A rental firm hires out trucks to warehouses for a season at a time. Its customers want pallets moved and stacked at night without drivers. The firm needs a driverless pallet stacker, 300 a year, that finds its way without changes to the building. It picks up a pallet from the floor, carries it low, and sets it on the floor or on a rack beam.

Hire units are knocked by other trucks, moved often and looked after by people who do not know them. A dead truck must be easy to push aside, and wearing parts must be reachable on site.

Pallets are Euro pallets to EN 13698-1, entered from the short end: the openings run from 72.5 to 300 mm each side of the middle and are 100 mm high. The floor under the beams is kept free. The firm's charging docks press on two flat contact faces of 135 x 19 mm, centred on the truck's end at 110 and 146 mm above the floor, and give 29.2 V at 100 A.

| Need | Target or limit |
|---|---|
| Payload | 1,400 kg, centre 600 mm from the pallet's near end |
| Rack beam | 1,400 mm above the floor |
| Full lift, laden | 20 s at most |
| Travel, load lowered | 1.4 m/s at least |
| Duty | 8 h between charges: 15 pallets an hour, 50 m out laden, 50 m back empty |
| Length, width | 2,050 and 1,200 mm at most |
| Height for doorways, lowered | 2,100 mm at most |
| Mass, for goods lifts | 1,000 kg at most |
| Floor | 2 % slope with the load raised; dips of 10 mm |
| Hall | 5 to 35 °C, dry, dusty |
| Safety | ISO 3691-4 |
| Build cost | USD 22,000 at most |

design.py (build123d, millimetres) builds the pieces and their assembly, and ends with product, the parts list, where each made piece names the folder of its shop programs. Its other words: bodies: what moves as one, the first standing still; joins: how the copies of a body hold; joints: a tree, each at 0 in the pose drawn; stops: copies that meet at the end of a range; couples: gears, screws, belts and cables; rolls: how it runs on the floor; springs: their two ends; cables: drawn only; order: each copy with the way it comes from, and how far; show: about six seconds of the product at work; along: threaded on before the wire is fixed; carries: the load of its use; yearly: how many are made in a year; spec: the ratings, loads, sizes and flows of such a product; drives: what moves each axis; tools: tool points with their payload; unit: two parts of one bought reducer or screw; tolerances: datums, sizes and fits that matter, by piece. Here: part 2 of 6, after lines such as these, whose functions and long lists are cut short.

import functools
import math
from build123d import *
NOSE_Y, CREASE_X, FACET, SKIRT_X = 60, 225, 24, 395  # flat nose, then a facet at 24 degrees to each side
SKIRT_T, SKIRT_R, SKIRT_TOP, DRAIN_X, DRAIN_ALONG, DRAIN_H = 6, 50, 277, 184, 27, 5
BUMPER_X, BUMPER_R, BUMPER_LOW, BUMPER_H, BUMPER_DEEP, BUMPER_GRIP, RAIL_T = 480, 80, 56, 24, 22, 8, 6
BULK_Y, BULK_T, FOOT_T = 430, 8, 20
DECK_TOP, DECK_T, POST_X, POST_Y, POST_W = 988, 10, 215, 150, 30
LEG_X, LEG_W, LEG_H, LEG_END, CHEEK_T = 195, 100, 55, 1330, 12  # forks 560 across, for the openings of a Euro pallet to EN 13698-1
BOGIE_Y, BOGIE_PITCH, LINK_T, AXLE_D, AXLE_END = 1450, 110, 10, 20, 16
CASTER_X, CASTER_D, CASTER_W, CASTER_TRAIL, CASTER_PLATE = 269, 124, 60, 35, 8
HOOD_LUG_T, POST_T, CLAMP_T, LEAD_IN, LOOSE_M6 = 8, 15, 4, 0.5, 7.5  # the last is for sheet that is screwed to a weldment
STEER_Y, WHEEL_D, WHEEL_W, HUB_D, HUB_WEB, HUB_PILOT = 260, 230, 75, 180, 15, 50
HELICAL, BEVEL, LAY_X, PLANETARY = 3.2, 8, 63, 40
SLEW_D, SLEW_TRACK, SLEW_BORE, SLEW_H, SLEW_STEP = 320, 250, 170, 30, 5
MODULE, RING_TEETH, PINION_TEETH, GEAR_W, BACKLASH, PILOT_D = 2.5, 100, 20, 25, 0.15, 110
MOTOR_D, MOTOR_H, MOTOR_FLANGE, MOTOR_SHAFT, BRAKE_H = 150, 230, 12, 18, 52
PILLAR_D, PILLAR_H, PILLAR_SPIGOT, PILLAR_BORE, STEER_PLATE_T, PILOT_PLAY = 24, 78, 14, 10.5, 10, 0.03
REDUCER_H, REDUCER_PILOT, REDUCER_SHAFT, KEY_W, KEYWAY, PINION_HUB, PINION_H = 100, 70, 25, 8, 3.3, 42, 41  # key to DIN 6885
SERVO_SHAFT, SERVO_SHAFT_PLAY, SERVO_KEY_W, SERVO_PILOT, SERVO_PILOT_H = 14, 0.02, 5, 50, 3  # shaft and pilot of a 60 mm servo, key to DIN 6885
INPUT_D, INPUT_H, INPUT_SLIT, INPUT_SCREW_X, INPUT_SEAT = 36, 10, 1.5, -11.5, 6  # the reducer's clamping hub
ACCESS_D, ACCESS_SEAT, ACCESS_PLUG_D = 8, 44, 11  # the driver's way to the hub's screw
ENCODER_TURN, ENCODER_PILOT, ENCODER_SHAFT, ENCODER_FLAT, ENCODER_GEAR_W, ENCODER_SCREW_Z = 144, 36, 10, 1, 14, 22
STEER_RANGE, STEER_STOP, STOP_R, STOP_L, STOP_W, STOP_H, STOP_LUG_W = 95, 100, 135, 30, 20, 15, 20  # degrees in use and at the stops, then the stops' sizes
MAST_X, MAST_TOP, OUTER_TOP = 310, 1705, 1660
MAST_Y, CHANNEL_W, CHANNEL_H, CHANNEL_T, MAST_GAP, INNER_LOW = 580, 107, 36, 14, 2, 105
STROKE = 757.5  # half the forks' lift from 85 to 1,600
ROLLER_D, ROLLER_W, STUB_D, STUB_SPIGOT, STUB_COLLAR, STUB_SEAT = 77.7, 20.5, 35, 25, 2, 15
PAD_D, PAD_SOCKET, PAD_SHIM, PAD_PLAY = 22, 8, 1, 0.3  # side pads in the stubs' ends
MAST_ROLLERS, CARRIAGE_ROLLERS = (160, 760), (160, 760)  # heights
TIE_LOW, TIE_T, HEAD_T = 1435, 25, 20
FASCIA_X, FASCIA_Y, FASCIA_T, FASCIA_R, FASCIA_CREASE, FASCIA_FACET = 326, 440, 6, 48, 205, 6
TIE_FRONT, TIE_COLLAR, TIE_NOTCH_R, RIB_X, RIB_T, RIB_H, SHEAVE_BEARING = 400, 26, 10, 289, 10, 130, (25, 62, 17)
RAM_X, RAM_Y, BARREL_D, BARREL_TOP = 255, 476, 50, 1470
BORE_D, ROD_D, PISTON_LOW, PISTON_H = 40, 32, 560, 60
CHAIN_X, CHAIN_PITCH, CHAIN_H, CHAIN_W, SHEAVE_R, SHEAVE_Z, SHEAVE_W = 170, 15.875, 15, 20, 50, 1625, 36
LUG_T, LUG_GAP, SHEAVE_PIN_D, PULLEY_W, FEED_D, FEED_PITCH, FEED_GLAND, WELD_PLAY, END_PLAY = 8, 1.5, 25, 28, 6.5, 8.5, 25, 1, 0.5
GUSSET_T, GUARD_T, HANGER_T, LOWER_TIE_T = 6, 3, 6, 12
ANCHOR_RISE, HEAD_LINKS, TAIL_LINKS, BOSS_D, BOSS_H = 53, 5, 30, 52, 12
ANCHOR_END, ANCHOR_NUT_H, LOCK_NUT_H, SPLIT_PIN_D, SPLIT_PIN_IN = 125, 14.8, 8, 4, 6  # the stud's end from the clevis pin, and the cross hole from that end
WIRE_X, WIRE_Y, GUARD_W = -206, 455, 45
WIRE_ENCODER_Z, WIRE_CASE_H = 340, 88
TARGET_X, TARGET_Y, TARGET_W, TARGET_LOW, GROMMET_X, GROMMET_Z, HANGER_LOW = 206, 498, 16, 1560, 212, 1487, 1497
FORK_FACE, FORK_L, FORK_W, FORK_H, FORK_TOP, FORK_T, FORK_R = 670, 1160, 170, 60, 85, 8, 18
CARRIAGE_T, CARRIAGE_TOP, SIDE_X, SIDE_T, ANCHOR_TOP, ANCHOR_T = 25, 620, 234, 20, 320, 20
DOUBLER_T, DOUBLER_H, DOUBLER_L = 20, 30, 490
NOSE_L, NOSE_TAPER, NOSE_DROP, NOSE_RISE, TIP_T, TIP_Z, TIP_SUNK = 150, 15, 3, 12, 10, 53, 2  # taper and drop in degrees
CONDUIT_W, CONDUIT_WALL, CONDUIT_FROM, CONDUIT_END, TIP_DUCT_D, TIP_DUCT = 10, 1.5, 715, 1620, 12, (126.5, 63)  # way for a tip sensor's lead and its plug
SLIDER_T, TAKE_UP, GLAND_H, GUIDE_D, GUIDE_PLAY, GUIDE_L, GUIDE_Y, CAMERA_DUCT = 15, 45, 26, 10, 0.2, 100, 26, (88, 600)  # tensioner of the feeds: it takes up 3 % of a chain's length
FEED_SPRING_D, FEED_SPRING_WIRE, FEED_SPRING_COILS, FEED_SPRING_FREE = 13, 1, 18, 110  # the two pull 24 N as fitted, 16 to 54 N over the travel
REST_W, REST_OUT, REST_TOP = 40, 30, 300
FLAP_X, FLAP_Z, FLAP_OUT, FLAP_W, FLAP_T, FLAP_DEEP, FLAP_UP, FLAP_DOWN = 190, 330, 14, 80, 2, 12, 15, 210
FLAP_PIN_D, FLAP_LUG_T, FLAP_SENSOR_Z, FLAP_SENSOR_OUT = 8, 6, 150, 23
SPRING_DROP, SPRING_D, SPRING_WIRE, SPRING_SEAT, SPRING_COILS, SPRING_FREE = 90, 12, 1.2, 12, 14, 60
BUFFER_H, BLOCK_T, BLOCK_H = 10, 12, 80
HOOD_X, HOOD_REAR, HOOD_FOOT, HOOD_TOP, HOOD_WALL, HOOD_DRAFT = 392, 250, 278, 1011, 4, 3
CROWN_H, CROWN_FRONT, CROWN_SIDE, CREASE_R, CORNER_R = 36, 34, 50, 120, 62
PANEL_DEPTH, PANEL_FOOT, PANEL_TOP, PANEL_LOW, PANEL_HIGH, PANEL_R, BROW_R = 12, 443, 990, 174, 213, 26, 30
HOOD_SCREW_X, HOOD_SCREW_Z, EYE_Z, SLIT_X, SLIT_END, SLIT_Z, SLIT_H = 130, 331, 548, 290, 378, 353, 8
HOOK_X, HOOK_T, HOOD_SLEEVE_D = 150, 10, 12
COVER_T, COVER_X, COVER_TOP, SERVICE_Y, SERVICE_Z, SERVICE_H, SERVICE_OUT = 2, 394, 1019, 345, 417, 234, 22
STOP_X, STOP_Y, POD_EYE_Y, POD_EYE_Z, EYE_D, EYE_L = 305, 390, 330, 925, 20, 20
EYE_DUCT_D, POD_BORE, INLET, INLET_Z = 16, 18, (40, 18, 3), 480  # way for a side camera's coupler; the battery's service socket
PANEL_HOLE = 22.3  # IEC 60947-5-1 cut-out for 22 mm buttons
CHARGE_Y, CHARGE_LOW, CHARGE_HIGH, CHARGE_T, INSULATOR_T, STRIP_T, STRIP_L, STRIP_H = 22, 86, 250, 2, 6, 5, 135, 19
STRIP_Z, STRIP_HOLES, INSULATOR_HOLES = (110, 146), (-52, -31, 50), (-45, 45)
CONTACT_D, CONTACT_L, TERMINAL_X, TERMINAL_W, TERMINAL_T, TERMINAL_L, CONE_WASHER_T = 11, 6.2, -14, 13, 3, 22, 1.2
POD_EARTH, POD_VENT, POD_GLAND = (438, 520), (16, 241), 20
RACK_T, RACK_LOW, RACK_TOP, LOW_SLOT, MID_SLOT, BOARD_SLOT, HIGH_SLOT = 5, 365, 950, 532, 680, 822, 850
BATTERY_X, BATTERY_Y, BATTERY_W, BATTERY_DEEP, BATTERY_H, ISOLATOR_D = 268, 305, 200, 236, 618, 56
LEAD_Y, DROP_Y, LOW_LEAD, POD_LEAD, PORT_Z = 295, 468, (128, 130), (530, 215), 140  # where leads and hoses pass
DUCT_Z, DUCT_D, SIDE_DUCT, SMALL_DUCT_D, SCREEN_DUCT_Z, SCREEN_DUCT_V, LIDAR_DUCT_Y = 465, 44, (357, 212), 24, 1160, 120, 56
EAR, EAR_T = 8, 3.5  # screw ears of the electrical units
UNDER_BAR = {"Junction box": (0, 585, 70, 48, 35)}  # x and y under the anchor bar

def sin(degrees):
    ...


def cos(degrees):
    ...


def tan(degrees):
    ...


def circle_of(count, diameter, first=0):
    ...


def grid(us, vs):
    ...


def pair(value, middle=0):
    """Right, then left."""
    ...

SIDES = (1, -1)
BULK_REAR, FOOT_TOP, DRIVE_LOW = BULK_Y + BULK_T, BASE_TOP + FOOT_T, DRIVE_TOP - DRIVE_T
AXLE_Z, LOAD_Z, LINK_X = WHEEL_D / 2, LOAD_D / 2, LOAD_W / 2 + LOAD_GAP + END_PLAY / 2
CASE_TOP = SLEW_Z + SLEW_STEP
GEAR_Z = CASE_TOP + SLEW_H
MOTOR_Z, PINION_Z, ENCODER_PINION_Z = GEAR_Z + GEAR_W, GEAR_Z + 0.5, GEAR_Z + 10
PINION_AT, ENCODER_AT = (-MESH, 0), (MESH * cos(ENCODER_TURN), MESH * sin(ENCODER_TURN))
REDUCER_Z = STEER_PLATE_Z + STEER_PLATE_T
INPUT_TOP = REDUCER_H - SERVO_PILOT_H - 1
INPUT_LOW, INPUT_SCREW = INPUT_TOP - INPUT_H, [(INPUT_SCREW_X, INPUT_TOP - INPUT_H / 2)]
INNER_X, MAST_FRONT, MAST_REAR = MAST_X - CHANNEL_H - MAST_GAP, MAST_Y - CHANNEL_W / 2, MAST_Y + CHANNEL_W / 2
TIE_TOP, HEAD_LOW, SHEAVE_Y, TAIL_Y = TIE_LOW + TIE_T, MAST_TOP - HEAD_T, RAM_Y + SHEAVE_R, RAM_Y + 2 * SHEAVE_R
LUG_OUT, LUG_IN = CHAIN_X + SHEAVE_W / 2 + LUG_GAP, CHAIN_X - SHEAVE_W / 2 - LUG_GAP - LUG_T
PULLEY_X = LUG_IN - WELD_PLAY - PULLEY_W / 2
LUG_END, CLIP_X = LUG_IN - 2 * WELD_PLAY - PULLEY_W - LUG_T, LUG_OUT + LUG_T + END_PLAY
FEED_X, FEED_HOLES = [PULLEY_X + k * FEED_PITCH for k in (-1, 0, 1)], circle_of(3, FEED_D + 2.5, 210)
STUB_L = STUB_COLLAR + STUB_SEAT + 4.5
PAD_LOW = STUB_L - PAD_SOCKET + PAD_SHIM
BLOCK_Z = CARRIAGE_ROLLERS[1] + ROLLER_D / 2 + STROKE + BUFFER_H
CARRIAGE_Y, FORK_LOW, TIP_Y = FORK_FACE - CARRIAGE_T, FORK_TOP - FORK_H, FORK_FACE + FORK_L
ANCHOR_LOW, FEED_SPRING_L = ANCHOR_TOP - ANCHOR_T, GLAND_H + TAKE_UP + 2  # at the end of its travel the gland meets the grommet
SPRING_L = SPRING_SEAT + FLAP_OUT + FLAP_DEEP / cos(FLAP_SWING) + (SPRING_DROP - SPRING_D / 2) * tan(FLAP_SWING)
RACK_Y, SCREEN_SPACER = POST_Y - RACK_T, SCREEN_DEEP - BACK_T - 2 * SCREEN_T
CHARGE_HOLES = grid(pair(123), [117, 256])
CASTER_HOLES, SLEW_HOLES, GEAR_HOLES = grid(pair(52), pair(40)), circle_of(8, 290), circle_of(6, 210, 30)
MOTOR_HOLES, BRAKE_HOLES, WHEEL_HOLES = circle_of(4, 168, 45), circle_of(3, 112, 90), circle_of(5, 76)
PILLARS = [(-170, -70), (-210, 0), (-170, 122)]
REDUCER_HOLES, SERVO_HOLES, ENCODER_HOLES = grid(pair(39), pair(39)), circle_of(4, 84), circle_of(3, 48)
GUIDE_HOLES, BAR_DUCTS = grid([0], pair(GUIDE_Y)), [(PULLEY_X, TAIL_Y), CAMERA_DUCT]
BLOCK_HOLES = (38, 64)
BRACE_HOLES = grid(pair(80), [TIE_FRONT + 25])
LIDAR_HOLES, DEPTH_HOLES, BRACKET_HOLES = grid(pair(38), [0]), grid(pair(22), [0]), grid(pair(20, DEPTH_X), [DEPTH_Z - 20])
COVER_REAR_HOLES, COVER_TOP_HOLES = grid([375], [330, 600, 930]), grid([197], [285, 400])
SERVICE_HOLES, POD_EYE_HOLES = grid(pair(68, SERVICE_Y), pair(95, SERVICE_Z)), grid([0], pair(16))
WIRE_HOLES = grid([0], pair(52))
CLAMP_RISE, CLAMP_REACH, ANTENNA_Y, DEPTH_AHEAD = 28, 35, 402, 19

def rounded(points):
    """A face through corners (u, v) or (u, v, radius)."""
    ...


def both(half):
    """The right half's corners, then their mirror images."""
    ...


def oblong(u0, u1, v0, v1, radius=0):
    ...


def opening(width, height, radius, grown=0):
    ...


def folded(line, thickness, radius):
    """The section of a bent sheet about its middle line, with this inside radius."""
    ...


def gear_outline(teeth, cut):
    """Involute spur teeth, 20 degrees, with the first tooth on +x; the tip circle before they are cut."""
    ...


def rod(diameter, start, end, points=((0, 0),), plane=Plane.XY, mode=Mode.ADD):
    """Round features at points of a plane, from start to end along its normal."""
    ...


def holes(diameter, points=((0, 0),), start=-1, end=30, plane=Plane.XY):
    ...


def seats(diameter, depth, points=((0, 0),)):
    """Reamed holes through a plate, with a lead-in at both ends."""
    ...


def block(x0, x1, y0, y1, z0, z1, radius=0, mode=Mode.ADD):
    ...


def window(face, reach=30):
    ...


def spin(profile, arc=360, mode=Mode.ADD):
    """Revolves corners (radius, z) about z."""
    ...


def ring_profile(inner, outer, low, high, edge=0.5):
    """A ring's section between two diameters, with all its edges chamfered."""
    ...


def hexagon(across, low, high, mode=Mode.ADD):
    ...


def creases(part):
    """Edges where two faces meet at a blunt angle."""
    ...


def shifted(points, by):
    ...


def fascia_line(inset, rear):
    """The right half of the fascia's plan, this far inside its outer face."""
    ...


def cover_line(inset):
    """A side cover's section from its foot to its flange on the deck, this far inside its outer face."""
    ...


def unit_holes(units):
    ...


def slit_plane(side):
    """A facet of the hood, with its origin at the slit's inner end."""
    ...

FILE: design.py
def make_caster_wheel():
    with BuildPart() as part:
        spin([(10.05, -CASTER_W / 2), (CASTER_D / 2, -CASTER_W / 2, 6), (CASTER_D / 2, CASTER_W / 2, 6), (10.05, CASTER_W / 2)])
    return part.part


# ---------------------------------------------------------------- drive and steering

AXLE = Plane((0, 0, AXLE_Z), x_dir=(0, 1, 0), z_dir=(1, 0, 0))
HUB_SEAT = HUB_WEB - WHEEL_W / 2


def make_gear_case():
    with BuildPart() as part:
        rod(SLEW_TRACK - 10, WHEEL_D + 6, CASE_TOP)
        block(-STOP_LUG_W / 2, STOP_LUG_W / 2, 0, STOP_R + STOP_W / 2, WHEEL_D + 6, DRIVE_LOW - 3)  # meets the steering stops
        rod(SLEW_BORE - 0.1, CASE_TOP, GEAR_Z - 0.5)
        rod(PILOT_D - 0.05, CASE_TOP, GEAR_Z + 10)
        rod(184, 44, 112, plane=AXLE)
        block(44, 104, -55, 55, AXLE_Z, WHEEL_D + 6, 12)
        rod(84, HUB_SEAT + 13, 44, plane=AXLE)  # neck for the tapered rollers and the lip seal
        holes(100, [(LAY_X, 0)], 243.9, 267.1)
        holes(30.1, start=243.9, end=GEAR_Z + 10)
        holes(22.1, [(LAY_X, 0)], 190, 244)
        holes(168, start=50, end=96, plane=AXLE)
        holes(40.1, start=HUB_SEAT, end=106.1, plane=AXLE)
        holes(10, GEAR_HOLES, CASE_TOP - 22, CASE_TOP)
    return part.part


def make_input_pinion():
    with BuildPart() as part:
        rod(2 * LAY_X / (1 + HELICAL) - 0.5, 244, 267)
        rod(30, 267, GEAR_Z + 8)
        holes(MOTOR_SHAFT, start=CASE_TOP, end=GEAR_Z + 8)
        block(0, MOTOR_SHAFT / 2 + 2.8, -3, 3, CASE_TOP, GEAR_Z + 8, mode=Mode.SUBTRACT)
    return part.part


def make_lay_shaft():
    with BuildPart() as part:
        wheel = LAY_X * HELICAL / (1 + HELICAL) - 0.25
        spin([(0, 172), (7, 172), (10, 195), (11, 197), (11, 244), (wheel, 244), (wheel, 267), (0, 267)])
    return part.part


def make_wheel_shaft():
    with BuildPart() as part:
        pilot = HUB_PILOT / 2 - 0.02
        spin([(0, HUB_SEAT - 10), (pilot, HUB_SEAT - 10), (pilot, HUB_SEAT), (50, HUB_SEAT), (50, HUB_SEAT + 12.5), (20, HUB_SEAT + 12.5),
              (20, 76), (57, 76), (57, 71), (80, 74.5), (80, 90), (20, 90), (20, 106), (0, 106)])
        holes(10, WHEEL_HOLES, HUB_SEAT, HUB_SEAT + 13)
    return part.part


def make_wheel_centre():
    with BuildPart() as part:
        rim, bore, half = HUB_D / 2, HUB_PILOT / 2, WHEEL_W / 2
        spin([(bore, -half), (rim - 1, -half), (rim, 1 - half), (rim, half - 1), (rim - 1, half), (rim - 11, half), (rim - 12, half - 1),
              (rim - 12, HUB_SEAT, 4), (bore + 1, HUB_SEAT), (bore, HUB_SEAT - 1)])
        holes(11, WHEEL_HOLES, -half, 0)
    return part.part


def make_drive_tyre():
    with BuildPart() as part:
        spin([(HUB_D / 2, -WHEEL_W / 2), (WHEEL_D / 2, -WHEEL_W / 2, 6), (WHEEL_D / 2, WHEEL_W / 2, 6), (HUB_D / 2, WHEEL_W / 2)])
    return part.part


def make_slew_outer():
    with BuildPart() as part:
        spin(ring_profile(SLEW_TRACK + 0.1, SLEW_D - 2 * PILOT_PLAY, 0, SLEW_H, 1))
        holes(SLEW_TRACK + 12.1, start=11.95, end=24.05)
        holes(11, SLEW_HOLES)
        holes(18, SLEW_HOLES, SLEW_H - 11, SLEW_H)
    return part.part


def make_slew_inner():
    with BuildPart() as part:
        rod(SLEW_TRACK, SLEW_STEP, SLEW_STEP + SLEW_H)
        rod(SLEW_TRACK + 12, 12, 24)
        holes(SLEW_BORE, end=40)
        holes(11, GEAR_HOLES, end=40)
    return part.part


def make_ring_gear(cut=True):
    with BuildPart() as part:
        extrude(gear_outline(RING_TEETH, cut), GEAR_W)
        holes(PILOT_D)
        chamfer([e for e in part.edges().filter_by(GeomType.CIRCLE) if abs(e.radius - PILOT_D / 2) < 0.01], 1)
        if cut:
            holes(11, GEAR_HOLES)
            holes(8, MOTOR_HOLES)
    return part.part


def make_steering_pinion(cut=True):
    with BuildPart() as part:
        extrude(gear_outline(PINION_TEETH, cut), GEAR_W + 2)
        rod(PINION_HUB, GEAR_W + 2, PINION_H)
        seats(REDUCER_SHAFT, PINION_H)
        if cut:
            block(0, REDUCER_SHAFT / 2 + KEYWAY, -KEY_W / 2, KEY_W / 2, 0, PINION_H, mode=Mode.SUBTRACT)
            holes(6, [(0, GEAR_W + 9)], 0, 25, Plane.YZ)
    return part.part


def make_encoder_pinion(cut=True):
    with BuildPart() as part:
        extrude(gear_outline(PINION_TEETH, cut), ENCODER_GEAR_W)
        rod(28, ENCODER_GEAR_W, 2 * ENCODER_GEAR_W)
        seats(ENCODER_SHAFT, 2 * ENCODER_GEAR_W)
        if cut:
            holes(4, [(0, ENCODER_SCREW_Z)], 0, 20, Plane.YZ)
    return part.part


STEER_BORES = [(REDUCER_PILOT, PINION_AT), (ENCODER_PILOT, ENCODER_AT)] + [(PILLAR_SPIGOT, spot) for spot in PILLARS]


def make_steering_plate(stock=0):
    """Its bores are cut in one set-up, and fix both meshes. stock is what the laser leaves on their diameters."""
    with BuildPart() as part:
        extrude(rounded([(-100, -55, 8), (-100, 45, 20), (-85, 75, 20), (-95, 140, 20), (-190, 142, 16), (-235, 0, 30), (-186, -95, 16)]), STEER_PLATE_T)
        for diameter, spot in STEER_BORES:
            holes(diameter - stock, [spot])
            if not stock and spot not in PILLARS:  # the pillars bring their own lead-in
                with Locations((*spot, STEER_PLATE_T - LEAD_IN / 2)):
                    Cone(diameter / 2, diameter / 2 + LEAD_IN, LEAD_IN, mode=Mode.SUBTRACT)
        holes(6, shifted(REDUCER_HOLES, PINION_AT))
        holes(4.5, shifted(ENCODER_HOLES, ENCODER_AT))
    return part.part


def make_pillar():
    """Its foot sits in a seat of the bearing plate, its spigot in a bore of the steering plate."""
    with BuildPart() as part:
        foot, spigot, top = (PILLAR_D - PILOT_PLAY) / 2, (PILLAR_SPIGOT - PILOT_PLAY) / 2, PILLAR_H + STEER_PLATE_T - 3
        spin([(PILLAR_BORE / 2, 0), (foot - LEAD_IN, 0), (foot, LEAD_IN), (foot, PILLAR_H), (spigot, PILLAR_H), (spigot, top - LEAD_IN), (spigot - LEAD_IN, top), (PILLAR_BORE / 2, top)])
    return part.part


def make_traction_stator():
    with BuildPart() as part:
        rod(186, 0, MOTOR_FLANGE)
        rod(PILOT_D - 0.05, -5, 0)
        spin([(0, MOTOR_FLANGE), (MOTOR_D / 2, MOTOR_FLANGE), (MOTOR_D / 2, MOTOR_H, 6), (0, MOTOR_H)])
        block(-34, 34, 50, 94, 150, 215, 6)  # terminal box
        holes(81, start=35, end=205)
        holes(MOTOR_SHAFT + 0.1, start=-5, end=MOTOR_H)
        holes(9, MOTOR_HOLES, 0, MOTOR_FLANGE)
        holes(6, BRAKE_HOLES, MOTOR_H - 14, MOTOR_H)
    return part.part


def make_traction_rotor():
    with BuildPart() as part:
        rod(MOTOR_SHAFT, CASE_TOP - MOTOR_Z + 2, MOTOR_H + BRAKE_H + 20)
        rod(80, 35.1, 204.9)
        for low, high in ((CASE_TOP - MOTOR_Z + 5, -20), (MOTOR_H + 2, MOTOR_H + 22)):  # keys for the pinion and the brake
            block(0, MOTOR_SHAFT / 2 + 2.5, -3, 3, low, high)
    return part.part


def make_brake_magnet():
    with BuildPart() as part:
        spin([(14, 0), (63.5, 0), (63.5, BRAKE_H, 3), (14, BRAKE_H)])
        rod(14, BRAKE_H, BRAKE_H + 10, circle_of(2, 96, 60))  # knurled screws that release it by hand, so that a dead truck can be pushed
        holes(96, start=4, end=13)
        holes(6.6, BRAKE_HOLES, 0, BRAKE_H)
        holes(4, grid(pair(36), [0]), BRAKE_H - 10, BRAKE_H)
    return part.part


def make_brake_disc():
    with BuildPart() as part:
        spin([(MOTOR_SHAFT / 2, 0.5), (13.9, 0.5), (13.9, 4.1), (47, 4.1), (47, 12.9), (13.9, 12.9), (13.9, 24), (MOTOR_SHAFT / 2, 24)])
        block(0, MOTOR_SHAFT / 2 + 2.8, -3, 3, 0, 24, mode=Mode.SUBTRACT)
    return part.part


def make_motor_encoder():
    with BuildPart() as part:
        spin([(0, 0), (29, 0), (29, 30, 3), (0, 30)])
        block(-42, 42, -6, 6, 0, EAR_T, 5)
        holes(MOTOR_SHAFT + 0.2, end=22)
        holes(4.5, grid(pair(36), [0]))
    return part.part


def make_reducer_case():
    with BuildPart() as part:
        block(-46, 46, -46, 46, 0, 10, 6)
        rod(REDUCER_PILOT - PILOT_PLAY, -STEER_PLATE_T, 0)  # holds the outer one of two tapered roller bearings
        rod(90, 10, REDUCER_H - 15)
        rod(96, REDUCER_H - 15, REDUCER_H)
        holes(66, start=15, end=70)
        holes(REDUCER_SHAFT + 10.1, start=-STEER_PLATE_T, end=15)
        holes(20.1, start=70, end=REDUCER_H)
        holes(SERVO_PILOT, start=INPUT_LOW - 1, end=REDUCER_H)  # centres the servo, and houses the clamping hub
        with Locations((0, 0, REDUCER_H - LEAD_IN / 2)):
            Cone(SERVO_PILOT / 2, SERVO_PILOT / 2 + LEAD_IN, LEAD_IN, mode=Mode.SUBTRACT)
        holes(ACCESS_D, INPUT_SCREW, 0, ACCESS_SEAT, Plane.XZ)
        holes(ACCESS_PLUG_D + 0.5, INPUT_SCREW, ACCESS_SEAT, ACCESS_SEAT + 5, Plane.XZ)
        holes(6.6, REDUCER_HOLES, 0, 10)
        holes(5, SERVO_HOLES, REDUCER_H - 12, REDUCER_H)
    return part.part


def make_planet_carrier():
    with BuildPart() as part:
        low, shoulder = PINION_Z + 1 - REDUCER_Z, PINION_Z + PINION_H - REDUCER_Z
        rod(REDUCER_SHAFT - 0.02, low, shoulder)
        rod(REDUCER_SHAFT + 10, shoulder, 15.1)
        rod(65, 15.1, 69.9)
        holes(20.2, start=40, end=70)
        block(0, REDUCER_SHAFT / 2 + KEYWAY - 0.3, 0.02 - KEY_W / 2, KEY_W / 2 - 0.02, low + 2, shoulder - 2)  # key, h9
    return part.part


def make_sun_gear():
    """Ends in a slit hub. The servo's keyed shaft slides in by hand, and a screw across the slit clamps it, so no bearing takes a fitting force."""
    with BuildPart() as part:
        bore, floor, hub, keyway = SERVO_SHAFT / 2, REDUCER_H - 26, INPUT_D / 2, SERVO_KEY_W / 2 + 0.1
        spin([(0, 40.1), (10, 40.1), (10, INPUT_LOW), (hub, INPUT_LOW), (hub, INPUT_TOP), (bore + LEAD_IN, INPUT_TOP), (bore, INPUT_TOP - LEAD_IN), (bore, floor), (0, floor)])
        block(0, 9, -keyway, keyway, floor, INPUT_TOP, mode=Mode.SUBTRACT)
        block(-hub, 0, -INPUT_SLIT / 2, INPUT_SLIT / 2, floor, INPUT_TOP, mode=Mode.SUBTRACT)
        holes(4, INPUT_SCREW, -hub, 0, Plane.XZ)
        holes(4.5, INPUT_SCREW, 0, INPUT_SEAT, Plane.XZ)
        holes(ACCESS_D, INPUT_SCREW, INPUT_SEAT, hub, Plane.XZ)
    return part.part


def make_access_plug():
    with BuildPart() as part:
        stem, head = ACCESS_D / 2 + 0.15, ACCESS_PLUG_D / 2
        spin([(0, -6), (stem - 1, -6), (stem, -4), (stem, 0), (head, 0), (head, 3, 1), (0, 3)])
    return part.part


def make_steering_stator():
    with BuildPart() as part:
        rod(96, 0, 8)
        rod(SERVO_PILOT - PILOT_PLAY, -SERVO_PILOT_H, 0)
        block(-30, 30, -30, 30, 8, 135, 8)
        holes(37, start=20, end=100)
        holes(SERVO_SHAFT + 0.1, start=-SERVO_PILOT_H, end=110)
        holes(5.5, SERVO_HOLES, 0, 8)
    return part.part


def make_steering_rotor():
    with BuildPart() as part:
        rod(SERVO_SHAFT - SERVO_SHAFT_PLAY, -24, 109.9)
        chamfer(part.edges().group_by(Axis.Z)[0], LEAD_IN)
        rod(36, 20.1, 99.9)
        block(0, 8.8, -SERVO_KEY_W / 2, SERVO_KEY_W / 2, -22, -4)  # key
    return part.part


def make_angle_encoder():
    with BuildPart() as part:
        spin([(0, 0), (29, 0), (29, 48, 3), (0, 48)])
        rod(ENCODER_PILOT - PILOT_PLAY, -STEER_PLATE_T, 0)
        holes(ENCODER_SHAFT + 4.1, start=-STEER_PLATE_T, end=20.1)
        holes(4, ENCODER_HOLES, 0, 9)
    return part.part


def make_encoder_shaft():
    """The pinion's hub stops on its shoulder; the set screw stands in a sunk flat, so it can neither turn nor drop."""
    with BuildPart() as part:
        low = ENCODER_PINION_Z - REDUCER_Z
        shoulder, screw = low + 2 * ENCODER_GEAR_W, low + ENCODER_SCREW_Z
        rod(ENCODER_SHAFT - 0.02, low, shoulder)
        rod(ENCODER_SHAFT + 4, shoulder, 20)
        block(ENCODER_SHAFT / 2 - ENCODER_FLAT, ENCODER_SHAFT, -5, 5, screw - 2.5, screw + 2.5, mode=Mode.SUBTRACT)
    return part.part


# ---------------------------------------------------------------- mast

def channel():
    """The rails' rolled section: back on the x axis, legs toward +y."""
    half = CHANNEL_W / 2
    return rounded(both([(half, 0), (half, CHANNEL_H), (half - CHANNEL_T, CHANNEL_H), (half - CHANNEL_T, CHANNEL_T)]))


def make_outer_rail():
    with BuildPart() as part:
        extrude(channel(), OUTER_TOP - FOOT_TOP)
    return part.part


def make_inner_rail():
    with BuildPart() as part:
        extrude(channel(), HEAD_LOW - INNER_LOW)
        holes(STUB_SPIGOT, [(0, z - INNER_LOW) for z in MAST_ROLLERS], -CHANNEL_T, 0, Plane.XZ)
        holes(10, [(0, BLOCK_Z + rise - INNER_LOW) for rise in BLOCK_HOLES], -CHANNEL_T, 0, Plane.XZ)
    return part.part


def make_cross_tie():
    """The chains' pull passes round the notch beside each rail, so its corner is wide, and the seam's end is dressed into it."""
    with BuildPart() as part:
        collar, rear = RAM_Y - BARREL_D / 2 - TIE_COLLAR, MAST_FRONT - LOWER_TIE_T - 3
        extrude(rounded(both([(150, TIE_FRONT, 80), (225, collar, 60), (282, collar, 16), (300, 465, 30), (MAST_X - 4, MAST_FRONT), (INNER_X + 4, MAST_FRONT), (INNER_X + 4, rear, TIE_NOTCH_R)])), TIE_T)
        holes(BARREL_D + 1, grid(pair(RAM_X), [RAM_Y]))
        holes(17, grid(pair(CHAIN_X), [RAM_Y]))
        holes(FEED_GLAND, [(PULLEY_X, RAM_Y)])  # M25 x 1.5
        holes(8.5, [(WIRE_X, WIRE_Y)])
        holes(14, grid(pair(GROMMET_X), [DROP_Y]))
        holes(18, [(TARGET_X, TARGET_Y)])
        holes(11, BRACE_HOLES)  # wide, since tower and mast are welded apart
        holes(8, grid(pair(RAM_X), [TIE_T / 2]), -RAM_Y, -collar, Plane.XZ)  # set screws that steady the barrels
    return part.part


def make_anchor_boss():
    """Spreads a chain anchor's pull under the cross tie."""
    with BuildPart() as part:
        spin([(8.5, 0), (BOSS_D / 2, 0), (BOSS_D / 2, 3), (15, BOSS_H), (8.5, BOSS_H)])
    return part.part


def make_tie_rib():  # takes the chain's pull from the cross tie into the rail
    with BuildPart() as part:
        front = RAM_Y - 16
        extrude(rounded([(front, TIE_LOW), (MAST_FRONT, TIE_LOW), (MAST_FRONT, TIE_LOW - RIB_H), (MAST_FRONT - 12, TIE_LOW - RIB_H), (front, TIE_LOW - 12)]), RIB_T)
    return part.part


def make_gusset():
    with BuildPart() as part:
        extrude(rounded([(197, TIE_TOP), (272, TIE_TOP), (272, 1620, 3), (224, 1620, 3), (197, 1505, 30)]), GUSSET_T)
        holes(14, [(GROMMET_X, GROMMET_Z)])
    return part.part


def make_wire_guard():
    with BuildPart() as part:
        half = (GUARD_W - GUARD_T) / 2
        extrude(folded(both([(half, 30), (half, GUARD_T / 2)]), GUARD_T, GUARD_T), TIE_LOW - BOSS_H - WIRE_ENCODER_Z - 72)
    return part.part


def make_mast_head():
    with BuildPart() as part:
        extrude(rounded(both(fascia_line(FASCIA_T, (MAST_REAR + 8, 10)))), HEAD_T)
        holes(11, grid(pair(RAM_X), [RAM_Y]))
    return part.part


def make_fascia():
    with BuildPart() as part:
        low, arch = 1624, 1650
        line = [p[:2] for p in both(fascia_line(FASCIA_T / 2, (MAST_Y,))[::-1])]
        extrude(Pos(0, 0, low) * folded(line, FASCIA_T, FASCIA_R), MAST_TOP - low)
        window(Plane.XZ.offset(-FASCIA_Y) * rounded(both([(195, low - 5), (195, low), (180, low, 8), (158, arch, 6)])), 10)
    return part.part


def make_lower_tie():
    with BuildPart() as part:
        extrude(oblong(8 - INNER_X, INNER_X - 8, INNER_LOW + 10, INNER_LOW + 160, 6), LOWER_TIE_T)
    return part.part


def make_sheave_lug():
    """All five are welded under the bare mast head and bored in line there, before rails and fascia shut the axis."""
    with BuildPart() as part:
        extrude(rounded(both([(32, HEAD_LOW - SHEAVE_Z), (25, -25, 22)])), LUG_T)
        seats(SHEAVE_PIN_D, LUG_T)
    return part.part


def make_wire_hanger():
    with BuildPart() as part:
        extrude(rounded(both([(GUARD_W / 2, HEAD_LOW), (GUARD_W / 2, HANGER_LOW, 8)])), HANGER_T)
        holes(8, [(0, HANGER_LOW + 12)])
    return part.part


def make_sensor_target():
    with BuildPart() as part:
        block(-TARGET_W / 2, TARGET_W / 2, -TARGET_W / 2, TARGET_W / 2, 0, HEAD_LOW - TARGET_LOW)
    return part.part


def make_roller_stub():  # plug-welded from behind and dressed flush
    with BuildPart() as part:
        spigot, seat, top, socket = STUB_SPIGOT / 2 - 0.1, STUB_D / 2 + 0.005, STUB_COLLAR + STUB_SEAT, PAD_D / 2
        spin([(0, -CHANNEL_T), (spigot - 4, -CHANNEL_T), (spigot, 4 - CHANNEL_T), (spigot, 0), (22, 0), (22, STUB_COLLAR), (seat, STUB_COLLAR), (seat, top),
              (16.5, top), (16.5, top + 1.6), (seat, top + 1.6), (seat, STUB_L - 1), (seat - 1, STUB_L),  # DIN 471 groove for 35
              (socket + LEAD_IN, STUB_L), (socket, STUB_L - LEAD_IN), (socket, STUB_L - PAD_SOCKET), (0, STUB_L - PAD_SOCKET)])
    return part.part

def make_side_pad():
    """Takes the side thrust on the rail's web, and keeps the roller's face 1.5 off it. Shims of 0 to 2 behind it set the play to suit the welded rails."""
    with BuildPart() as part:
        radius, length = PAD_D / 2 + 0.04, INNER_X - CHANNEL_T - SIDE_X - PAD_PLAY - PAD_LOW
        spin([(0, 0), (radius - 1, 0), (radius, 1), (radius, length - 1), (radius - 1, length), (0, length)])
    return part.part


def make_roller_race():
    with BuildPart() as part:
        spin(ring_profile(STUB_D, 48, 0, STUB_SEAT))
    return part.part


def make_mast_roller():
    with BuildPart() as part:
        spin([(24.05, 0), (ROLLER_D / 2, 0, 2), (ROLLER_D / 2, ROLLER_W, 2), (27, ROLLER_W), (27, STUB_SEAT), (24.05, STUB_SEAT)])
    return part.part


def make_circlip(groove, outside, thickness):
    with BuildPart() as part:
        spin([(groove / 2, 0), (outside / 2, 0), (outside / 2, thickness), (groove / 2, thickness)], 335)
    return part.part


def make_sheave():
    with BuildPart() as part:
        tread, flange, half, groove = SHEAVE_R - CHAIN_H / 2, SHEAVE_R + 4, SHEAVE_W / 2, CHAIN_W / 2 + 1
        seat, web = SHEAVE_BEARING[1] / 2 - 0.01, half - SHEAVE_BEARING[2]  # 6305 seats, N7
        side = [(seat - 3, web), (seat, web), (seat, half - 0.5), (seat + 0.5, half), (flange - 0.5, half), (flange, half - 0.5), (flange, groove), (tread, groove)]
        spin(side + [(r, -z) for r, z in side[::-1]])
    return part.part


def make_sheave_bearing(inner):
    bore, outside, width = SHEAVE_BEARING
    track = (bore + outside) / 2 - 9
    with BuildPart() as part:
        spin(ring_profile(*((bore, track) if inner else (track + 0.1, outside)), 0, width, 0.3))
        if inner:
            rod(track + 12, 4, width - 4)
            holes(bore, start=1, end=width - 1)
        else:
            holes(track + 12.1, start=3.95, end=width - 3.95)
    return part.part


def sheave_pin(grip):
    with BuildPart() as part:
        radius = SHEAVE_PIN_D / 2 - 0.01
        spin([(0, -4), (15, -4), (15.5, -3.5), (15.5, 0), (radius, 0), (radius, grip), (11.95, grip), (11.95, grip + 1.3), (radius, grip + 1.3),
              (radius, grip + 4), (radius - 1, grip + 5), (0, grip + 5)])  # DIN 471 groove for 25
    return part.part


def make_long_sheave_pin():
    return sheave_pin(CLIP_X - LUG_END)


def make_short_sheave_pin():
    return sheave_pin(CLIP_X - LUG_IN)


def make_cable_pulley():
    """A groove for each feed, on the chains' radius: the feeds keep their length through the stroke, and bend to 7.7 diameters."""
    with BuildPart() as part:
        spin(ring_profile(SHEAVE_PIN_D + 0.1, 2 * SHEAVE_R + 8, -PULLEY_W / 2, PULLEY_W / 2))
        for x in FEED_X:
            near, far = pair(FEED_D / 2 + 0.25, x - PULLEY_X)
            spin([(SHEAVE_R - FEED_D / 2, far), (SHEAVE_R + 5, far), (SHEAVE_R + 5, near), (SHEAVE_R - FEED_D / 2, near)], mode=Mode.SUBTRACT)
    return part.part


def make_chain_end(links):
    """An M16 anchor, with its origin on the clevis pin."""
    leaf, waist = CHAIN_W / 5, CHAIN_H / 2
    plate = oblong(-waist, waist, -waist, CHAIN_PITCH + waist, waist)
    with BuildPart() as part:
        rod(16, -ANCHOR_END, -22)
        holes(SPLIT_PIN_D, [(0, SPLIT_PIN_IN - ANCHOR_END)], -8, 8, Plane.XZ)
        block(-12, 12, -10, 10, -22, -9)
        extrude([Plane.YZ.offset(lane * leaf) * Pos(0, k * CHAIN_PITCH) * plate for k in range(-1, links) for lane in ((-2, 0, 2) if k % 2 else (-1, 1))], leaf / 2 - 0.3, both=True, clean=False)
        rod(6, -CHAIN_W / 2 - 0.5, CHAIN_W / 2 + 0.5, [(0, k * CHAIN_PITCH) for k in range(links + 1)], Plane.YZ)
    return part.part


def make_split_pin():
    """With its legs opened, and its two halves drawn as one; its origin is the middle of the stud."""
    with BuildPart() as part:
        rod(SPLIT_PIN_D - 0.3, -10, 10)
        rod(7.4, -0.9, 0.9, [(0, 12.5)], Plane.XZ)
        holes(3.7, [(0, 12.5)], -2, 2, Plane.XZ)
        with Locations(*[Pos(0, 0, -9.5) * Rot(0, 45 * side, 0) * Pos(0, 0, -7) for side in SIDES]):
            Box(1.6, 2.4, 14)
    return part.part


def make_barrel():
    with BuildPart() as part:
        rod(BARREL_D, FOOT_TOP, BARREL_TOP)
        rod(20, FOOT_TOP - 15, FOOT_TOP)
        holes(BORE_D, start=PISTON_LOW, end=PISTON_LOW + PISTON_H + STROKE)
        holes(ROD_D + 0.1, start=FOOT_TOP + 25, end=BARREL_TOP)
        holes(16.7, [(0, PORT_Z)], -BARREL_D, 0, Plane.YZ)  # G3/8 port with its hose-burst valve
        holes(18, [(0, BARREL_TOP - 72)], BARREL_D / 2 - 4, BARREL_D, Plane.XZ)  # sunk bleed screw
        rod(12, BARREL_D / 2 - 4, BARREL_D / 2 - 1, [(0, BARREL_TOP - 72)], Plane.XZ)
    return part.part


def make_piston_rod():
    with BuildPart() as part:
        rod(BORE_D - 0.1, PISTON_LOW, PISTON_LOW + PISTON_H)
        rod(ROD_D, PISTON_LOW + PISTON_H, HEAD_LOW)
        holes(10, start=HEAD_LOW - 25, end=HEAD_LOW)
    return part.part


def make_stop_block():
    with BuildPart() as part:
        extrude(oblong(-35, 35, 0, BLOCK_H, 4), BLOCK_T)
        holes(11, grid([0], BLOCK_HOLES))
    return part.part


def make_buffer():
    with BuildPart() as part:
        block(-BLOCK_T / 2, BLOCK_T / 2, -30, 30, 0, BUFFER_H)
    return part.part


def make_wire_encoder():
    with BuildPart() as part:
        block(-23, 23, -WIRE_CASE_H / 2, WIRE_CASE_H / 2, 0, 70, 4)
        block(-10, 10, -59, 59, 0, EAR_T, 4)
        holes(4.5, WIRE_HOLES)
    return part.part


def make_grommet(bore=7, hole=14, wall=GUSSET_T):
    with BuildPart() as part:
        neck, lip = hole / 2, hole / 2 + min(0.3 * hole, 5)
        spin([(bore / 2, -2), (neck - 0.5, -2), (neck + 0.8, 0), (neck, 0), (neck, wall), (lip, wall), (lip, wall + 2, 1), (bore / 2, wall + 2)])
    return part.part


def make_window_grommet(size, wall):
    with BuildPart() as part:
        for grown, low, high in ((0.8, -1.5, 0), (0, 0, wall), (3, wall, wall + 1.5)):  # barb, neck and lip
            extrude(Pos(0, 0, low) * opening(*size, grown), high - low)
        window(opening(*size, -1.5))
    return part.part


def make_cable_gland():
    with BuildPart() as part:
        spin([(0, -9), (POD_GLAND / 2, -9), (POD_GLAND / 2, 0), (11, 0), (11, 23, 4), (0, 23)])
        hexagon(24, 0, 5)
        holes(6.2, start=-9)
    return part.part


def make_feed_gland():
    """Grips the carriage's three feeds: one in the cross tie, one in the tensioner's slider."""
    with BuildPart() as part:
        spin([(0, -10), (FEED_GLAND / 2, -10), (FEED_GLAND / 2, 0), (13, 0), (13, GLAND_H, 2), (0, GLAND_H)])
        hexagon(30, 0, 6)
        holes(FEED_D + 0.1, FEED_HOLES, -10)
    return part.part


# ---------------------------------------------------------------- carriage and forks

def make_carriage_plate():
    with BuildPart() as part:
        notch, under, edge = FORK_W / 2 - FORK_T - DOUBLER_T, FORK_TOP - FORK_T, LEG_X + FORK_W / 2 + REST_W + 10
        extrude(rounded(both([(LEG_X - notch, FORK_LOW), (LEG_X - notch, under, 6), (LEG_X + notch, under, 6), (LEG_X + notch, FORK_LOW), (edge, FORK_LOW, 4),
                              (edge, REST_TOP + 20, 60), (SIDE_X + 25, CARRIAGE_TOP, 25)])), CARRIAGE_T)
        window(oblong(-125, 125, ANCHOR_TOP - 2, 540, 20))
        holes(18, grid(pair(FLAP_X), [FLAP_SENSOR_Z]))
        holes(SPRING_D + 1, grid(pair(FLAP_X), [FLAP_Z - SPRING_DROP]), 0, SPRING_SEAT)
        holes(TIP_DUCT_D, both([TIP_DUCT]))
    return part.part


def make_pallet_rest():
    """Welded to a fork's wall and up the carriage plate: it carries the heel's moment past the leg's notch, and stops the pallet before it can crush a flap."""
    with BuildPart() as part:
        block(-REST_W / 2, REST_W / 2, -REST_OUT / 2, REST_OUT / 2, 0, REST_TOP - FORK_LOW)
    return part.part


def make_roller_plate():
    with BuildPart() as part:
        front, top = MAST_Y - 40, CARRIAGE_ROLLERS[1] + 40
        extrude(rounded([(front, INNER_LOW, 10), (CARRIAGE_Y, INNER_LOW), (CARRIAGE_Y, CARRIAGE_TOP + 10), (MAST_Y + 35, top, 30), (front, top, 30)]), SIDE_T)
        holes(STUB_SPIGOT, grid([MAST_Y], CARRIAGE_ROLLERS))
    return part.part


def make_anchor_bar():
    with BuildPart() as part:
        extrude(oblong(SIDE_T - SIDE_X, SIDE_X - SIDE_T, TAIL_Y - GUIDE_Y - 10, CARRIAGE_Y), ANCHOR_T)
        holes(17, grid(pair(CHAIN_X), [TAIL_Y]))
        holes(4.5, shifted(DEPTH_HOLES, (0, CARRIAGE_Y - DEPTH_AHEAD)))
        holes(4, unit_holes(UNDER_BAR))
        holes(8, shifted(GUIDE_HOLES, (PULLEY_X, TAIL_Y)))
        holes(SMALL_DUCT_D, BAR_DUCTS)
    return part.part


def make_feed_slider():
    """Carries the gland that grips the feeds. Two springs press it down, and it rises as the chains stretch and wear."""
    with BuildPart() as part:
        extrude(opening(40, 2 * GUIDE_Y + 20, 8), SLIDER_T)
        holes(FEED_GLAND)  # M25 x 1.5
        holes(GUIDE_D + GUIDE_PLAY, GUIDE_HOLES)
    return part.part


def make_slider_guide():
    """A shoulder screw; its origin is the middle of the shoulder's face."""
    with BuildPart() as part:
        radius = GUIDE_D / 2 - 0.015
        spin([(0, -13), (3.5, -13), (4, -12.5), (4, 0), (radius, 0), (radius, GUIDE_L), (8, GUIDE_L), (8, GUIDE_L + 7, 0.8), (0, GUIDE_L + 7)])
        hexagon(5, GUIDE_L + 3, GUIDE_L + 7, Mode.SUBTRACT)
    return part.part


def make_feed_spring():
    with BuildPart() as part:
        rod(FEED_SPRING_D, 0, FEED_SPRING_L)
        holes(FEED_SPRING_D - 2 * FEED_SPRING_WIRE, end=FEED_SPRING_L)
    return part.part


def make_fork():
    """The heel is bevelled, welded through, and sealed from inside the leg's notch; the bevel isn't drawn"""
    with BuildPart() as part:
        half = FORK_W / 2 - FORK_T / 2
        extrude(Plane.XZ * folded(both([(half, -FORK_H), (half, -FORK_T / 2)]), FORK_T, FORK_R), NOSE_L - FORK_L)
        window(Pos(0, BOGIE_Y - FORK_FACE) * oblong(-LINK_X - 5, LINK_X + 5, -100, 100, 10), 10)  # the load rollers show through
    return part.part


def make_fork_nose():
    """Narrows and droops from the fork's full section, so that a pallet's block or board slides along it. Its origin is the middle of the fork's inside top."""
    half, low, length = FORK_W / 2 - FORK_T, FORK_T - FORK_H, NOSE_L - FORK_T * sin(NOSE_TAPER)
    with BuildPart() as inside:
        extrude(Rot(-NOSE_DROP, 0, 0) * rounded(both([(half - y * tan(NOSE_TAPER), y) for y in (-20, length + 20)])), -FORK_H - 20)
        fillet([e for e in inside.faces().sort_by(Axis.Z)[-1].edges() if abs(e.center().X) > 1], FORK_R)
        extrude(Plane.YZ * rounded([(0, low), (length, low + NOSE_RISE), (length, FORK_T), (0, FORK_T)]), FORK_W, both=True, mode=Mode.INTERSECT)
    skin = [face for face in inside.faces() if abs(face.normal_at().Y) < 0.9 and face.normal_at().Z > -0.9]
    with BuildPart() as part:
        add(Solid.thicken(Shell(skin), FORK_T))
    return part.part


def make_conduit():
    """An angle that makes an open trough with the fork's wall: a tip sensor's lead is laid into it with its plug on, and is kept off leg and bogie."""
    with BuildPart() as part:
        block(0, CONDUIT_W, 0, CONDUIT_W, 0, CONDUIT_END - CONDUIT_FROM)
        block(CONDUIT_WALL, CONDUIT_W, CONDUIT_WALL, CONDUIT_W, 0, CONDUIT_END - CONDUIT_FROM, mode=Mode.SUBTRACT)
    return part.part


def make_fork_doubler():
    with BuildPart() as part:
        block(-DOUBLER_T / 2, DOUBLER_T / 2, 0, DOUBLER_L, -DOUBLER_H / 2, DOUBLER_H / 2)
    return part.part


def make_tip_plate():
    """Closes the nose; the sensor's face lies sunk in it."""
    with BuildPart() as part:
        half, top = FORK_W / 2 - FORK_T - NOSE_L * tan(NOSE_TAPER), FORK_TOP - FORK_T - NOSE_L * tan(NOSE_DROP)
        extrude(rounded(both([(half, FORK_LOW + NOSE_RISE), (half, top, FORK_R)])), TIP_T)
        holes(18, [(0, TIP_Z)])
    return part.part


def make_flap():
    """Its origin is on the hinge."""
    with BuildPart() as part:
        half = FLAP_W / 2 - FLAP_T / 2
        extrude(Pos(0, 0, -FLAP_DOWN) * folded(both([(half, -FLAP_DEEP), (half, FLAP_DEEP + FLAP_T / 2)]), FLAP_T, 2), FLAP_DOWN + FLAP_UP)
        holes(FLAP_PIN_D + 0.3, start=-FLAP_W, end=FLAP_W, plane=Plane.YZ)
        holes(5, [(0, -SPRING_DROP - 2)], -20, 0, Plane.XZ)  # stud that guides the spring
    return part.part


def make_flap_lug():
    with BuildPart() as part:
        extrude(rounded([(-FLAP_OUT, -12), (10, -10, 8), (10, 10, 8), (-FLAP_OUT, 12)]), FLAP_LUG_T)
        seats(FLAP_PIN_D + 0.1, FLAP_LUG_T)
    return part.part


def make_flap_pin():
    with BuildPart() as part:
        radius, grip = FLAP_PIN_D / 2 - 0.02, FLAP_W + END_PLAY
        spin([(0, -3), (5.5, -3), (6, -2.5), (6, 0), (radius, 0), (radius, grip), (3, grip), (3, grip + 0.75), (radius, grip + 0.75),
              (radius, grip + 2.5), (radius - 0.5, grip + 3), (0, grip + 3)])  # DIN 6799 groove for size 6
    return part.part


def make_flap_spring():
    with BuildPart() as part:
        rod(SPRING_D, 0, SPRING_L)
        holes(SPRING_D - 2 * SPRING_WIRE, end=SPRING_L)
    return part.part


def make_barrel_sensor():
    """M18 x 1; its origin is the middle of the sensing face."""
    with BuildPart() as part:
        rod(18, -60, 0)
        rod(12, -72, -60)
    return part.part


# ---------------------------------------------------------------- hood and covers

def hood_plan(front, side):
    """The hood's plan, drawn in by so much at the front and at the sides."""
    y, crease, rear = NOSE_Y + front, CREASE_X - front * tan(FACET / 2), HOOD_REAR + 60
    flank = lambda at: HOOD_X - side - (HOOD_REAR - at) * tan(HOOD_DRAFT)
    corner = (y + (flank(0) - crease) * tan(FACET)) / (1 - tan(HOOD_DRAFT) * tan(FACET))
    return rounded(both([(crease, y, CREASE_R - front), (flank(corner), corner, CORNER_R - (front + side) / 2), (flank(rear), rear)]))


def hood_body(wall):
    """All that lies inside the hood's skin, or a wall further in; it runs on past the trimmed edges."""
    slope = lambda z: Pos(0, NOSE_Y, z) * Rot(HOOD_DRAFT, 0, 0) * Pos(0, -NOSE_Y, 0)
    rows = [Pos(0, 0, (CROWN_H - wall) * sin(a)) * slope(HOOD_TOP - CROWN_H) * hood_plan(CROWN_FRONT - (CROWN_FRONT - wall) * cos(a), CROWN_SIDE - (CROWN_SIDE - wall) * cos(a))
            for a in range(0, 91, 10)]
    floor, spread, flare, brow = NOSE_Y + PANEL_DEPTH + wall, wall * tan(22.5), 45, Vector(0, NOSE_Y + PANEL_DEPTH + BROW_R, PANEL_TOP - BROW_R)
    mouth = lambda out: Plane.XZ.offset(out - floor) * rounded(both([(PANEL_LOW + spread + out, PANEL_FOOT - spread - out, PANEL_R + spread + out), (PANEL_HIGH + spread + out, brow.Z)]))
    trough = Plane(brow, x_dir=(1, 0, 0), z_dir=(0, -cos(HOOD_DRAFT), -sin(HOOD_DRAFT))) * rounded(both([(PANEL_HIGH + spread, BROW_R - wall), (PANEL_HIGH + spread + flare, BROW_R - wall + flare)]))
    with BuildPart() as panel:  # the sunken panel runs up the front, round the brow and back over the top
        loft([mouth(flare), mouth(0)], ruled=True)
        revolve(trough, Axis(brow, (1, 0, 0)), 90 - HOOD_DRAFT)
        extrude(trough, -HOOD_REAR, dir=(0, -cos(HOOD_DRAFT), -sin(HOOD_DRAFT)))
    with BuildPart() as body:
        loft(rows)
        extrude(rows[0], HOOD_TOP - HOOD_FOOT + 30, dir=(0, 0, -1))
        add(panel.part, mode=Mode.SUBTRACT)
        fillet([e for e in creases(body.part) if abs(e.center().X) < PANEL_HIGH + 4 and e.center().Y > floor - 1], 5 + wall)
        fillet(creases(body.part), 9 - wall)
    return body.part


def make_hood():
    with BuildPart() as part:
        add(hood_body(0))
        add(hood_body(HOOD_WALL), mode=Mode.SUBTRACT)
        block(-BUMPER_X, BUMPER_X, 0, HOOD_REAR, HOOD_FOOT, HOOD_TOP + 50, mode=Mode.INTERSECT)
        holes(HOOD_SLEEVE_D + 2, grid(pair(HOOD_SCREW_X), [HOOD_SCREW_Z]), -90, -50, Plane.XZ)  # the screws clamp steel sleeves, and the hood floats on them
        holes(25, [(0, EYE_Z)], -90, -50, Plane.XZ)
        for side in SIDES:
            slit = oblong(*sorted((side * SLIT_X, side * SLIT_END)), SLIT_Z - SLIT_H / 2, SLIT_Z + SLIT_H / 2, SLIT_H / 2)
            window(Plane.XZ * slit, HOOD_REAR)  # routed from the front, so it ends short of the flank
            holes(4, [(-side * 6, 9), (-side * 6, -9), (-side * 23, 0)], -8, 2, slit_plane(side))
    return part.part


def make_hood_hook():
    with BuildPart() as part:
        root, back = NOSE_Y + PANEL_DEPTH + HOOD_WALL, RACK_Y + RACK_T + WELD_PLAY
        extrude(rounded([(root, RACK_TOP - 60), (root + 12, RACK_TOP - 60, 4), (root + 30, RACK_TOP, 8), (back, RACK_TOP), (back, RACK_TOP - 6), (back + 3, RACK_TOP - 10),
                         (back + 10, RACK_TOP - 10, 2), (back + 10, RACK_TOP + 16, 5), (root + 10, RACK_TOP + 16, 5), (root, RACK_TOP + 6)]), HOOK_T)
    return part.part


def make_eye_bezel():
    with BuildPart() as part:
        spin([(6.2, 1.5), (17, 1.5), (18, 0), (12.4, 0), (12.4, -18), (EYE_D / 2 + 0.1, -18), (EYE_D / 2 + 0.1, -1), (6.2, -1)])
    return part.part


def make_fisheye_camera():
    """Its origin is the shoulder behind the lens."""
    with BuildPart() as part:
        spin([(0, -EYE_L), (EYE_D / 2, -EYE_L), (EYE_D / 2, 0), (6, 0), (6, 3.5, 3), (0, 3.5)])
    return part.part


def make_camera_pod(drilled=True):
    with BuildPart() as part:
        spin([(POD_BORE / 2, 0), (21, 0), (21, 9, 1), (14, 12, 3), (14, 18, 4), (23, 26, 1), (23, 31, 1.5), (EYE_D / 2 + 0.1, 31), (EYE_D / 2 + 0.1, 10), (POD_BORE / 2, 10)])
        if drilled:
            holes(3, POD_EYE_HOLES, 0, 7)
            holes(2.5, POD_EYE_HOLES, 0, 8)
    return part.part


def side_cover(side):
    with BuildPart() as part:
        middle, rear = COVER_X - COVER_T / 2, BULK_REAR - COVER_T
        extrude(Plane.XZ.offset(-rear) * folded(cover_line(COVER_T / 2), COVER_T, 2), rear - HOOD_REAR - 2)
        extrude(Pos(0, 0, HOOD_FOOT) * folded([(middle, rear - 5), (middle, BULK_REAR + COVER_T / 2), (COVER_X - 26, BULK_REAR + COVER_T / 2)], COVER_T, 2), 700)
        flank = Plane.YZ.offset(middle)
        holes(LOOSE_M6, COVER_REAR_HOLES, -BULK_REAR - 5, -BULK_Y, Plane.XZ)
        holes(LOOSE_M6, COVER_TOP_HOLES, DECK_TOP, DECK_TOP + 5)
        holes(PANEL_HOLE, [(STOP_X, STOP_Y)], COVER_TOP - 5, COVER_TOP)
        holes(EYE_DUCT_D, [(POD_EYE_Y, POD_EYE_Z)], -2, 2, flank)
        holes(3.4, shifted(POD_EYE_HOLES, (POD_EYE_Y, POD_EYE_Z)), -2, 2, flank)
        for z in range(720, 833, 16):  # air inlet
            window(flank * Pos(SERVICE_Y, z) * oblong(-50, 50, -3, 3, 3), 2)
        if side > 0:
            window(flank * Pos(SERVICE_Y, SERVICE_Z) * oblong(-42, 42, -90, 90, 8), 2)  # the battery's isolator and service socket stand through it
            holes(6.4, SERVICE_HOLES, -2, 2, flank)
        else:
            mirror(about=Plane.YZ, mode=Mode.REPLACE)
    return part.part


def make_right_cover():
    return side_cover(1)


def make_left_cover():
    return side_cover(-1)


def make_service_cover():
    with BuildPart() as part:
        line = both([(80, COVER_T / 2), (52, COVER_T / 2), (52, SERVICE_OUT - COVER_T / 2)])
        extrude(Plane.XZ * folded(line, COVER_T, 2), SERVICE_H / 2, both=True)
        holes(5.5, shifted(SERVICE_HOLES, (-SERVICE_Y, -SERVICE_Z)))
        holes(ISOLATOR_D + 20)  # a hand turns the isolator through it
        window(Pos(0, INLET_Z - SERVICE_Z) * opening(*INLET, 5))  # a hand charger is plugged in through it
    return part.part


def make_stop_button():
    with BuildPart() as part:
        spin([(0, -16), (11, -16), (11, 0), (14, 0), (14, 6), (11, 7), (11, 15), (16.5, 20), (16.5, 26, 2), (0, 26)])
        block(-7, 7, -7, 7, -44, -16)  # two opening contacts
    return part.part


def make_push_button():
    with BuildPart() as part:
        spin([(0, -28), (9, -28), (9, -14), (11, -14), (11, 0), (12.5, 0), (12.5, 1), (11, 2.2), (9, 2.2), (9, 1.6), (0, 1.6)])
    return part.part


def make_antenna():
    with BuildPart() as part:
        spin([(0, -18), (11, -18), (11, 0), (24, 0), (22, 14, 6), (0, 14)])
    return part.part


# ---------------------------------------------------------------- charging block and low scanners

def terminal_outline(grown=0):
    half = TERMINAL_W / 2 + grown
    return oblong(STRIP_HOLES[0] - half, TERMINAL_X + half, -half, half, half - 0.5)


def make_charge_housing():
    with BuildPart() as part:
        back, front = NOSE_Y - CHARGE_T / 2, CHARGE_Y + CHARGE_T / 2
        extrude(Pos(0, 0, CHARGE_LOW) * folded(both([(141, back), (99, back), (72, front)]), CHARGE_T, 2), SKIRT_TOP - CHARGE_LOW)
        block(-104, 104, 0, NOSE_Y, CHARGE_HIGH, SKIRT_TOP, mode=Mode.SUBTRACT)
        holes(LOOSE_M6, CHARGE_HOLES, -NOSE_Y, 0, Plane.XZ)
        holes(15, grid(STRIP_HOLES[2:], STRIP_Z), -NOSE_Y, 0, Plane.XZ)  # clear of the live nuts
        for z in STRIP_Z:  # and of the lugs
            window(Plane.XZ.offset(-front) * Pos(0, z) * terminal_outline(3.5), CHARGE_T)
        for side in SIDES:
            flank = Plane((side * 85.5, (back + front) / 2, CHARGE_LOW), x_dir=(0, 0, 1), z_dir=(side * (back - front), 72 - 99, 0))
            window(flank * oblong(-5, 46, -14, 14), CHARGE_T)
        holes(4.5, grid(INSULATOR_HOLES, [sum(STRIP_Z) / 2]), -NOSE_Y, 0, Plane.XZ)
    return part.part
